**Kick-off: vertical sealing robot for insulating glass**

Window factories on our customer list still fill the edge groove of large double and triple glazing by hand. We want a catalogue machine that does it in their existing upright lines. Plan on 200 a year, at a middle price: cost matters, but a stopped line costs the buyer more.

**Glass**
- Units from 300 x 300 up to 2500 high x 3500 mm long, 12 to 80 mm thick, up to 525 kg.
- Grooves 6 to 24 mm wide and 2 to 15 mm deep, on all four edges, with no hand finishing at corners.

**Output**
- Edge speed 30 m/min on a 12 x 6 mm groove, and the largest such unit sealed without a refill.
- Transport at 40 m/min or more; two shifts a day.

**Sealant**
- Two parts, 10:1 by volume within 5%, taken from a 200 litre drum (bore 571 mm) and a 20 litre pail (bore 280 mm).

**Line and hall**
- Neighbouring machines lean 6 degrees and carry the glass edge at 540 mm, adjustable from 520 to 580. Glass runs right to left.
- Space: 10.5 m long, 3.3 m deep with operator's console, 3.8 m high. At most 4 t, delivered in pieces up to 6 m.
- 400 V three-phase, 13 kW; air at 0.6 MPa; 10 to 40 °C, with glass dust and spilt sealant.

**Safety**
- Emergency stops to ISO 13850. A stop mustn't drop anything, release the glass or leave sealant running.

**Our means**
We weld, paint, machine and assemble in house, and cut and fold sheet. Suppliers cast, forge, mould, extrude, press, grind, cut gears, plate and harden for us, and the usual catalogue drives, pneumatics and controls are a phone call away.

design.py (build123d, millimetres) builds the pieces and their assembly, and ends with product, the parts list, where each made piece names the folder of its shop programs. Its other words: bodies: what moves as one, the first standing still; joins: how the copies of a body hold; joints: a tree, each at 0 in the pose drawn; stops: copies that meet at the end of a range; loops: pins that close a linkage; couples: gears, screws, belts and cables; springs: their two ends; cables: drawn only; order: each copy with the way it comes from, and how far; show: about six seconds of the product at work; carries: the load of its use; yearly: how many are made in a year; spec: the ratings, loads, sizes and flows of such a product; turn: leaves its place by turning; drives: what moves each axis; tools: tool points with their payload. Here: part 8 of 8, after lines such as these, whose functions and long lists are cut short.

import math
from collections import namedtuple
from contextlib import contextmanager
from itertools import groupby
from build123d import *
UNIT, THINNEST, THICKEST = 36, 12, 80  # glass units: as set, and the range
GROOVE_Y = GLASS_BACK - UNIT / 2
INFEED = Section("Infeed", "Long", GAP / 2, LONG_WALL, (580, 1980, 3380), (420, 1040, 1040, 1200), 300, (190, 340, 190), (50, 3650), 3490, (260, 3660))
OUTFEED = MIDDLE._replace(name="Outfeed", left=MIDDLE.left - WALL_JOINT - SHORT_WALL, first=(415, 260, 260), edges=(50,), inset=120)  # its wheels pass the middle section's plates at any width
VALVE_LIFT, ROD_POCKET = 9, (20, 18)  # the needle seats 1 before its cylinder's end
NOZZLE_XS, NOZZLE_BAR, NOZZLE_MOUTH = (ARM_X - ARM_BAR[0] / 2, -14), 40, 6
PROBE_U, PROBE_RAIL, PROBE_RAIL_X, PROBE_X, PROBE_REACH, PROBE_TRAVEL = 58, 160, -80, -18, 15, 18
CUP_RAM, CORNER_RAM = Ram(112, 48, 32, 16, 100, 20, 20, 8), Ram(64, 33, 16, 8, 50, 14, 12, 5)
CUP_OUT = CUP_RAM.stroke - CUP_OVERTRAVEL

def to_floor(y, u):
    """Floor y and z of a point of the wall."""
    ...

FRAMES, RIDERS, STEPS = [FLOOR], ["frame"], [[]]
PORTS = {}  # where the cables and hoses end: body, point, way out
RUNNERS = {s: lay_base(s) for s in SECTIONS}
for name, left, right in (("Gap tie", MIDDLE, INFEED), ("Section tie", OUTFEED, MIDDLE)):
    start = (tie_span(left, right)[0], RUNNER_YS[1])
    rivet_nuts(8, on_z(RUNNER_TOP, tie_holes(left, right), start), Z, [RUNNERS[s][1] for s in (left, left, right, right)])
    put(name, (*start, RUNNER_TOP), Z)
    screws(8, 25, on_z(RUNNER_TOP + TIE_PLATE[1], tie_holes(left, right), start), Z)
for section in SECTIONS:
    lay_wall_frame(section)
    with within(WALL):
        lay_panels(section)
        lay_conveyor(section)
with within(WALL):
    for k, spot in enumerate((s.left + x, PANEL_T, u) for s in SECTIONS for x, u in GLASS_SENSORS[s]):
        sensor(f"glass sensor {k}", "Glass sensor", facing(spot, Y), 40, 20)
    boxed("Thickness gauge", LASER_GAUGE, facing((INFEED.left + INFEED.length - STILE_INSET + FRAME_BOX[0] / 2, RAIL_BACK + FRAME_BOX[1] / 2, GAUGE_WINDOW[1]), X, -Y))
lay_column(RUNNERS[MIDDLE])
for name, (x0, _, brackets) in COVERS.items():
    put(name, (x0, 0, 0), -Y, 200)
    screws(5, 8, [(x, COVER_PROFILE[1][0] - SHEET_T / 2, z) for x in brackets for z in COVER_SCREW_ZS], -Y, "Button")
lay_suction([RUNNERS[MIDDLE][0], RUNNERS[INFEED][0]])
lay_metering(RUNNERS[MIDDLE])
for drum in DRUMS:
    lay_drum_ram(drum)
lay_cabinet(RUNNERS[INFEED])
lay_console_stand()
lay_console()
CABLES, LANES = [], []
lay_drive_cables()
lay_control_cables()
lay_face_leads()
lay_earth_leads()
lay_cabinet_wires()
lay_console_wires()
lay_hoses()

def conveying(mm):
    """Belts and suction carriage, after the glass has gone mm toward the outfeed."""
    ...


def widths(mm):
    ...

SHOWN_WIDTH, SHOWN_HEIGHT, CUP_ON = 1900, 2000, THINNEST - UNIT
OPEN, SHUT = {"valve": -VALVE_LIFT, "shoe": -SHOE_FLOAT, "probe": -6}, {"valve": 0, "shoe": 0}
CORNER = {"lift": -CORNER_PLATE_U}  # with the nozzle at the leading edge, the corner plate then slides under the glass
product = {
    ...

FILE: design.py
    # Supply: 400 V 3~ 50 Hz, 13 kW, five cores of 10 mm2 -> gland -> main switch 63 A -> breaker C50 -> two contactors 50 A in series.
    #   400 V rail, breaker C32, cores of 6 mm2: five large drives, 14 A peak each (three belts, lift, carriage), and the 4 kW inverter, 9 A (oil pump).
    #   230 V rail, phase to neutral, breaker C10, cores of 1.5 mm2: five small drives, 2.5 A rated and 9 A peak each; the widths are set while reach and turn rest.
    #   24 V 10 A rail, from the power supply on a breaker C10 before the contactors: controller, I/O module, safety relay, coils, screen, fan, sensors, valves, brake.
    # Each servo has its own drive, with one power and one encoder cable to its two plugs; the lift's brake hangs on its drive's brake
    #   output, by two more cores in the power cable. Reach, turn and the head's bus and air pass through the lift's chain.
    # I/O module: glass sensors, thickness gauge, limit switches, foot switch, pressure sensors, the metering cylinder's transducer, oil valves, the air
    #   unit's valves and the ejector with the cup's valve and switch (through the carriage's chain), each by its own cable; the console's buttons and lamp share one.
    # Head valve terminal, on the bus: turn and reach switches, edge sensor, the press cylinder's sensor, proportional regulator and, through the rotary joint, probe, corner plate and needle.
    # The three stop buttons, on console, cabinet and drum rams, lie in series in both channels of the safety relay, which opens both contactors and takes torque
    #   off all drives; the lift's brake closes, the oil is unloaded and the air of pumps, drum rams and pilots is dumped; check valves hold the rams.
    #   Head and ejector take their air ahead of the dump valve: the head's valves drop back, which shuts the needle, and the cup keeps its vacuum.
    # Earth: a stud and lead for each base, the column, the cabinet and its door; the motors by their cables. The console carries 24 V only.
    "cables": CABLES,
    "order": STEPS[0],
    "show": [
        {"move": {"reach": 80, "cup": -CUP_OUT, **widths(THICKEST - UNIT)}, "seconds": 0.4},
        {"move": {"reach": 5, "press": 5, "cup": CUP_ON, **CORNER, **widths(0)}, "seconds": 0.4},
        {"move": {"corner": CORNER_RAM.stroke, **OPEN}, "seconds": 0.2},
        {"move": {"corner": 0}, "seconds": 0.2},
        {"move": {"lift": SHOWN_HEIGHT, "metering": 70}, "seconds": 1.2},
        {"move": {"turn": 90}, "seconds": 0.3},
        {"move": {**conveying(SHOWN_WIDTH), "metering": 140}, "seconds": 1.2},
        {"move": {"turn": 180}, "seconds": 0.3},
        {"move": {"lift": 0, "metering": 210}, "seconds": 1.2},
        {"move": {"turn": 270}, "seconds": 0.3},
        {"move": {**conveying(60), "metering": 275}, "seconds": 1.1},
        {"move": {**conveying(0), "metering": 280, "probe": -PROBE_TRAVEL}, "seconds": 0.2},
        {"move": {**SHUT, "turn": 360}, "seconds": 0.3},
        {"move": CORNER, "seconds": 0.1},
        {"move": {"corner": CORNER_RAM.stroke}, "seconds": 0.2},
        {"move": {"corner": 0}, "seconds": 0.2},
        {"move": {"reach": 80, "press": 0, "metering": 0, "drum ram": -40, "pail ram": -15}, "seconds": 0.5},
    ],
    "carries": [{"on": ["Long wear strip-1", "Long wear strip-2"], "newtons": 5150}],  # 2500 x 3500, two panes of 12
    "spec": {
        "grams": 3600000,
        "size": [INFEED.left + INFEED.length - OUTFEED.left, None, 3400],
        "volts": 400,
        "watts": 13000,
        "flows": [{
            "of": "sealant", "bar": 300, "bore": NOZZLE_MOUTH, "open": {"valve": -VALVE_LIFT}, "shut": {"valve": 0},
            "in": list(PORTS["Base mixer"][1] - PORTS["Base mixer"][2] * 3), "out": [-4, *to_floor(GROOVE_Y, 0)],
        }],
    },
}
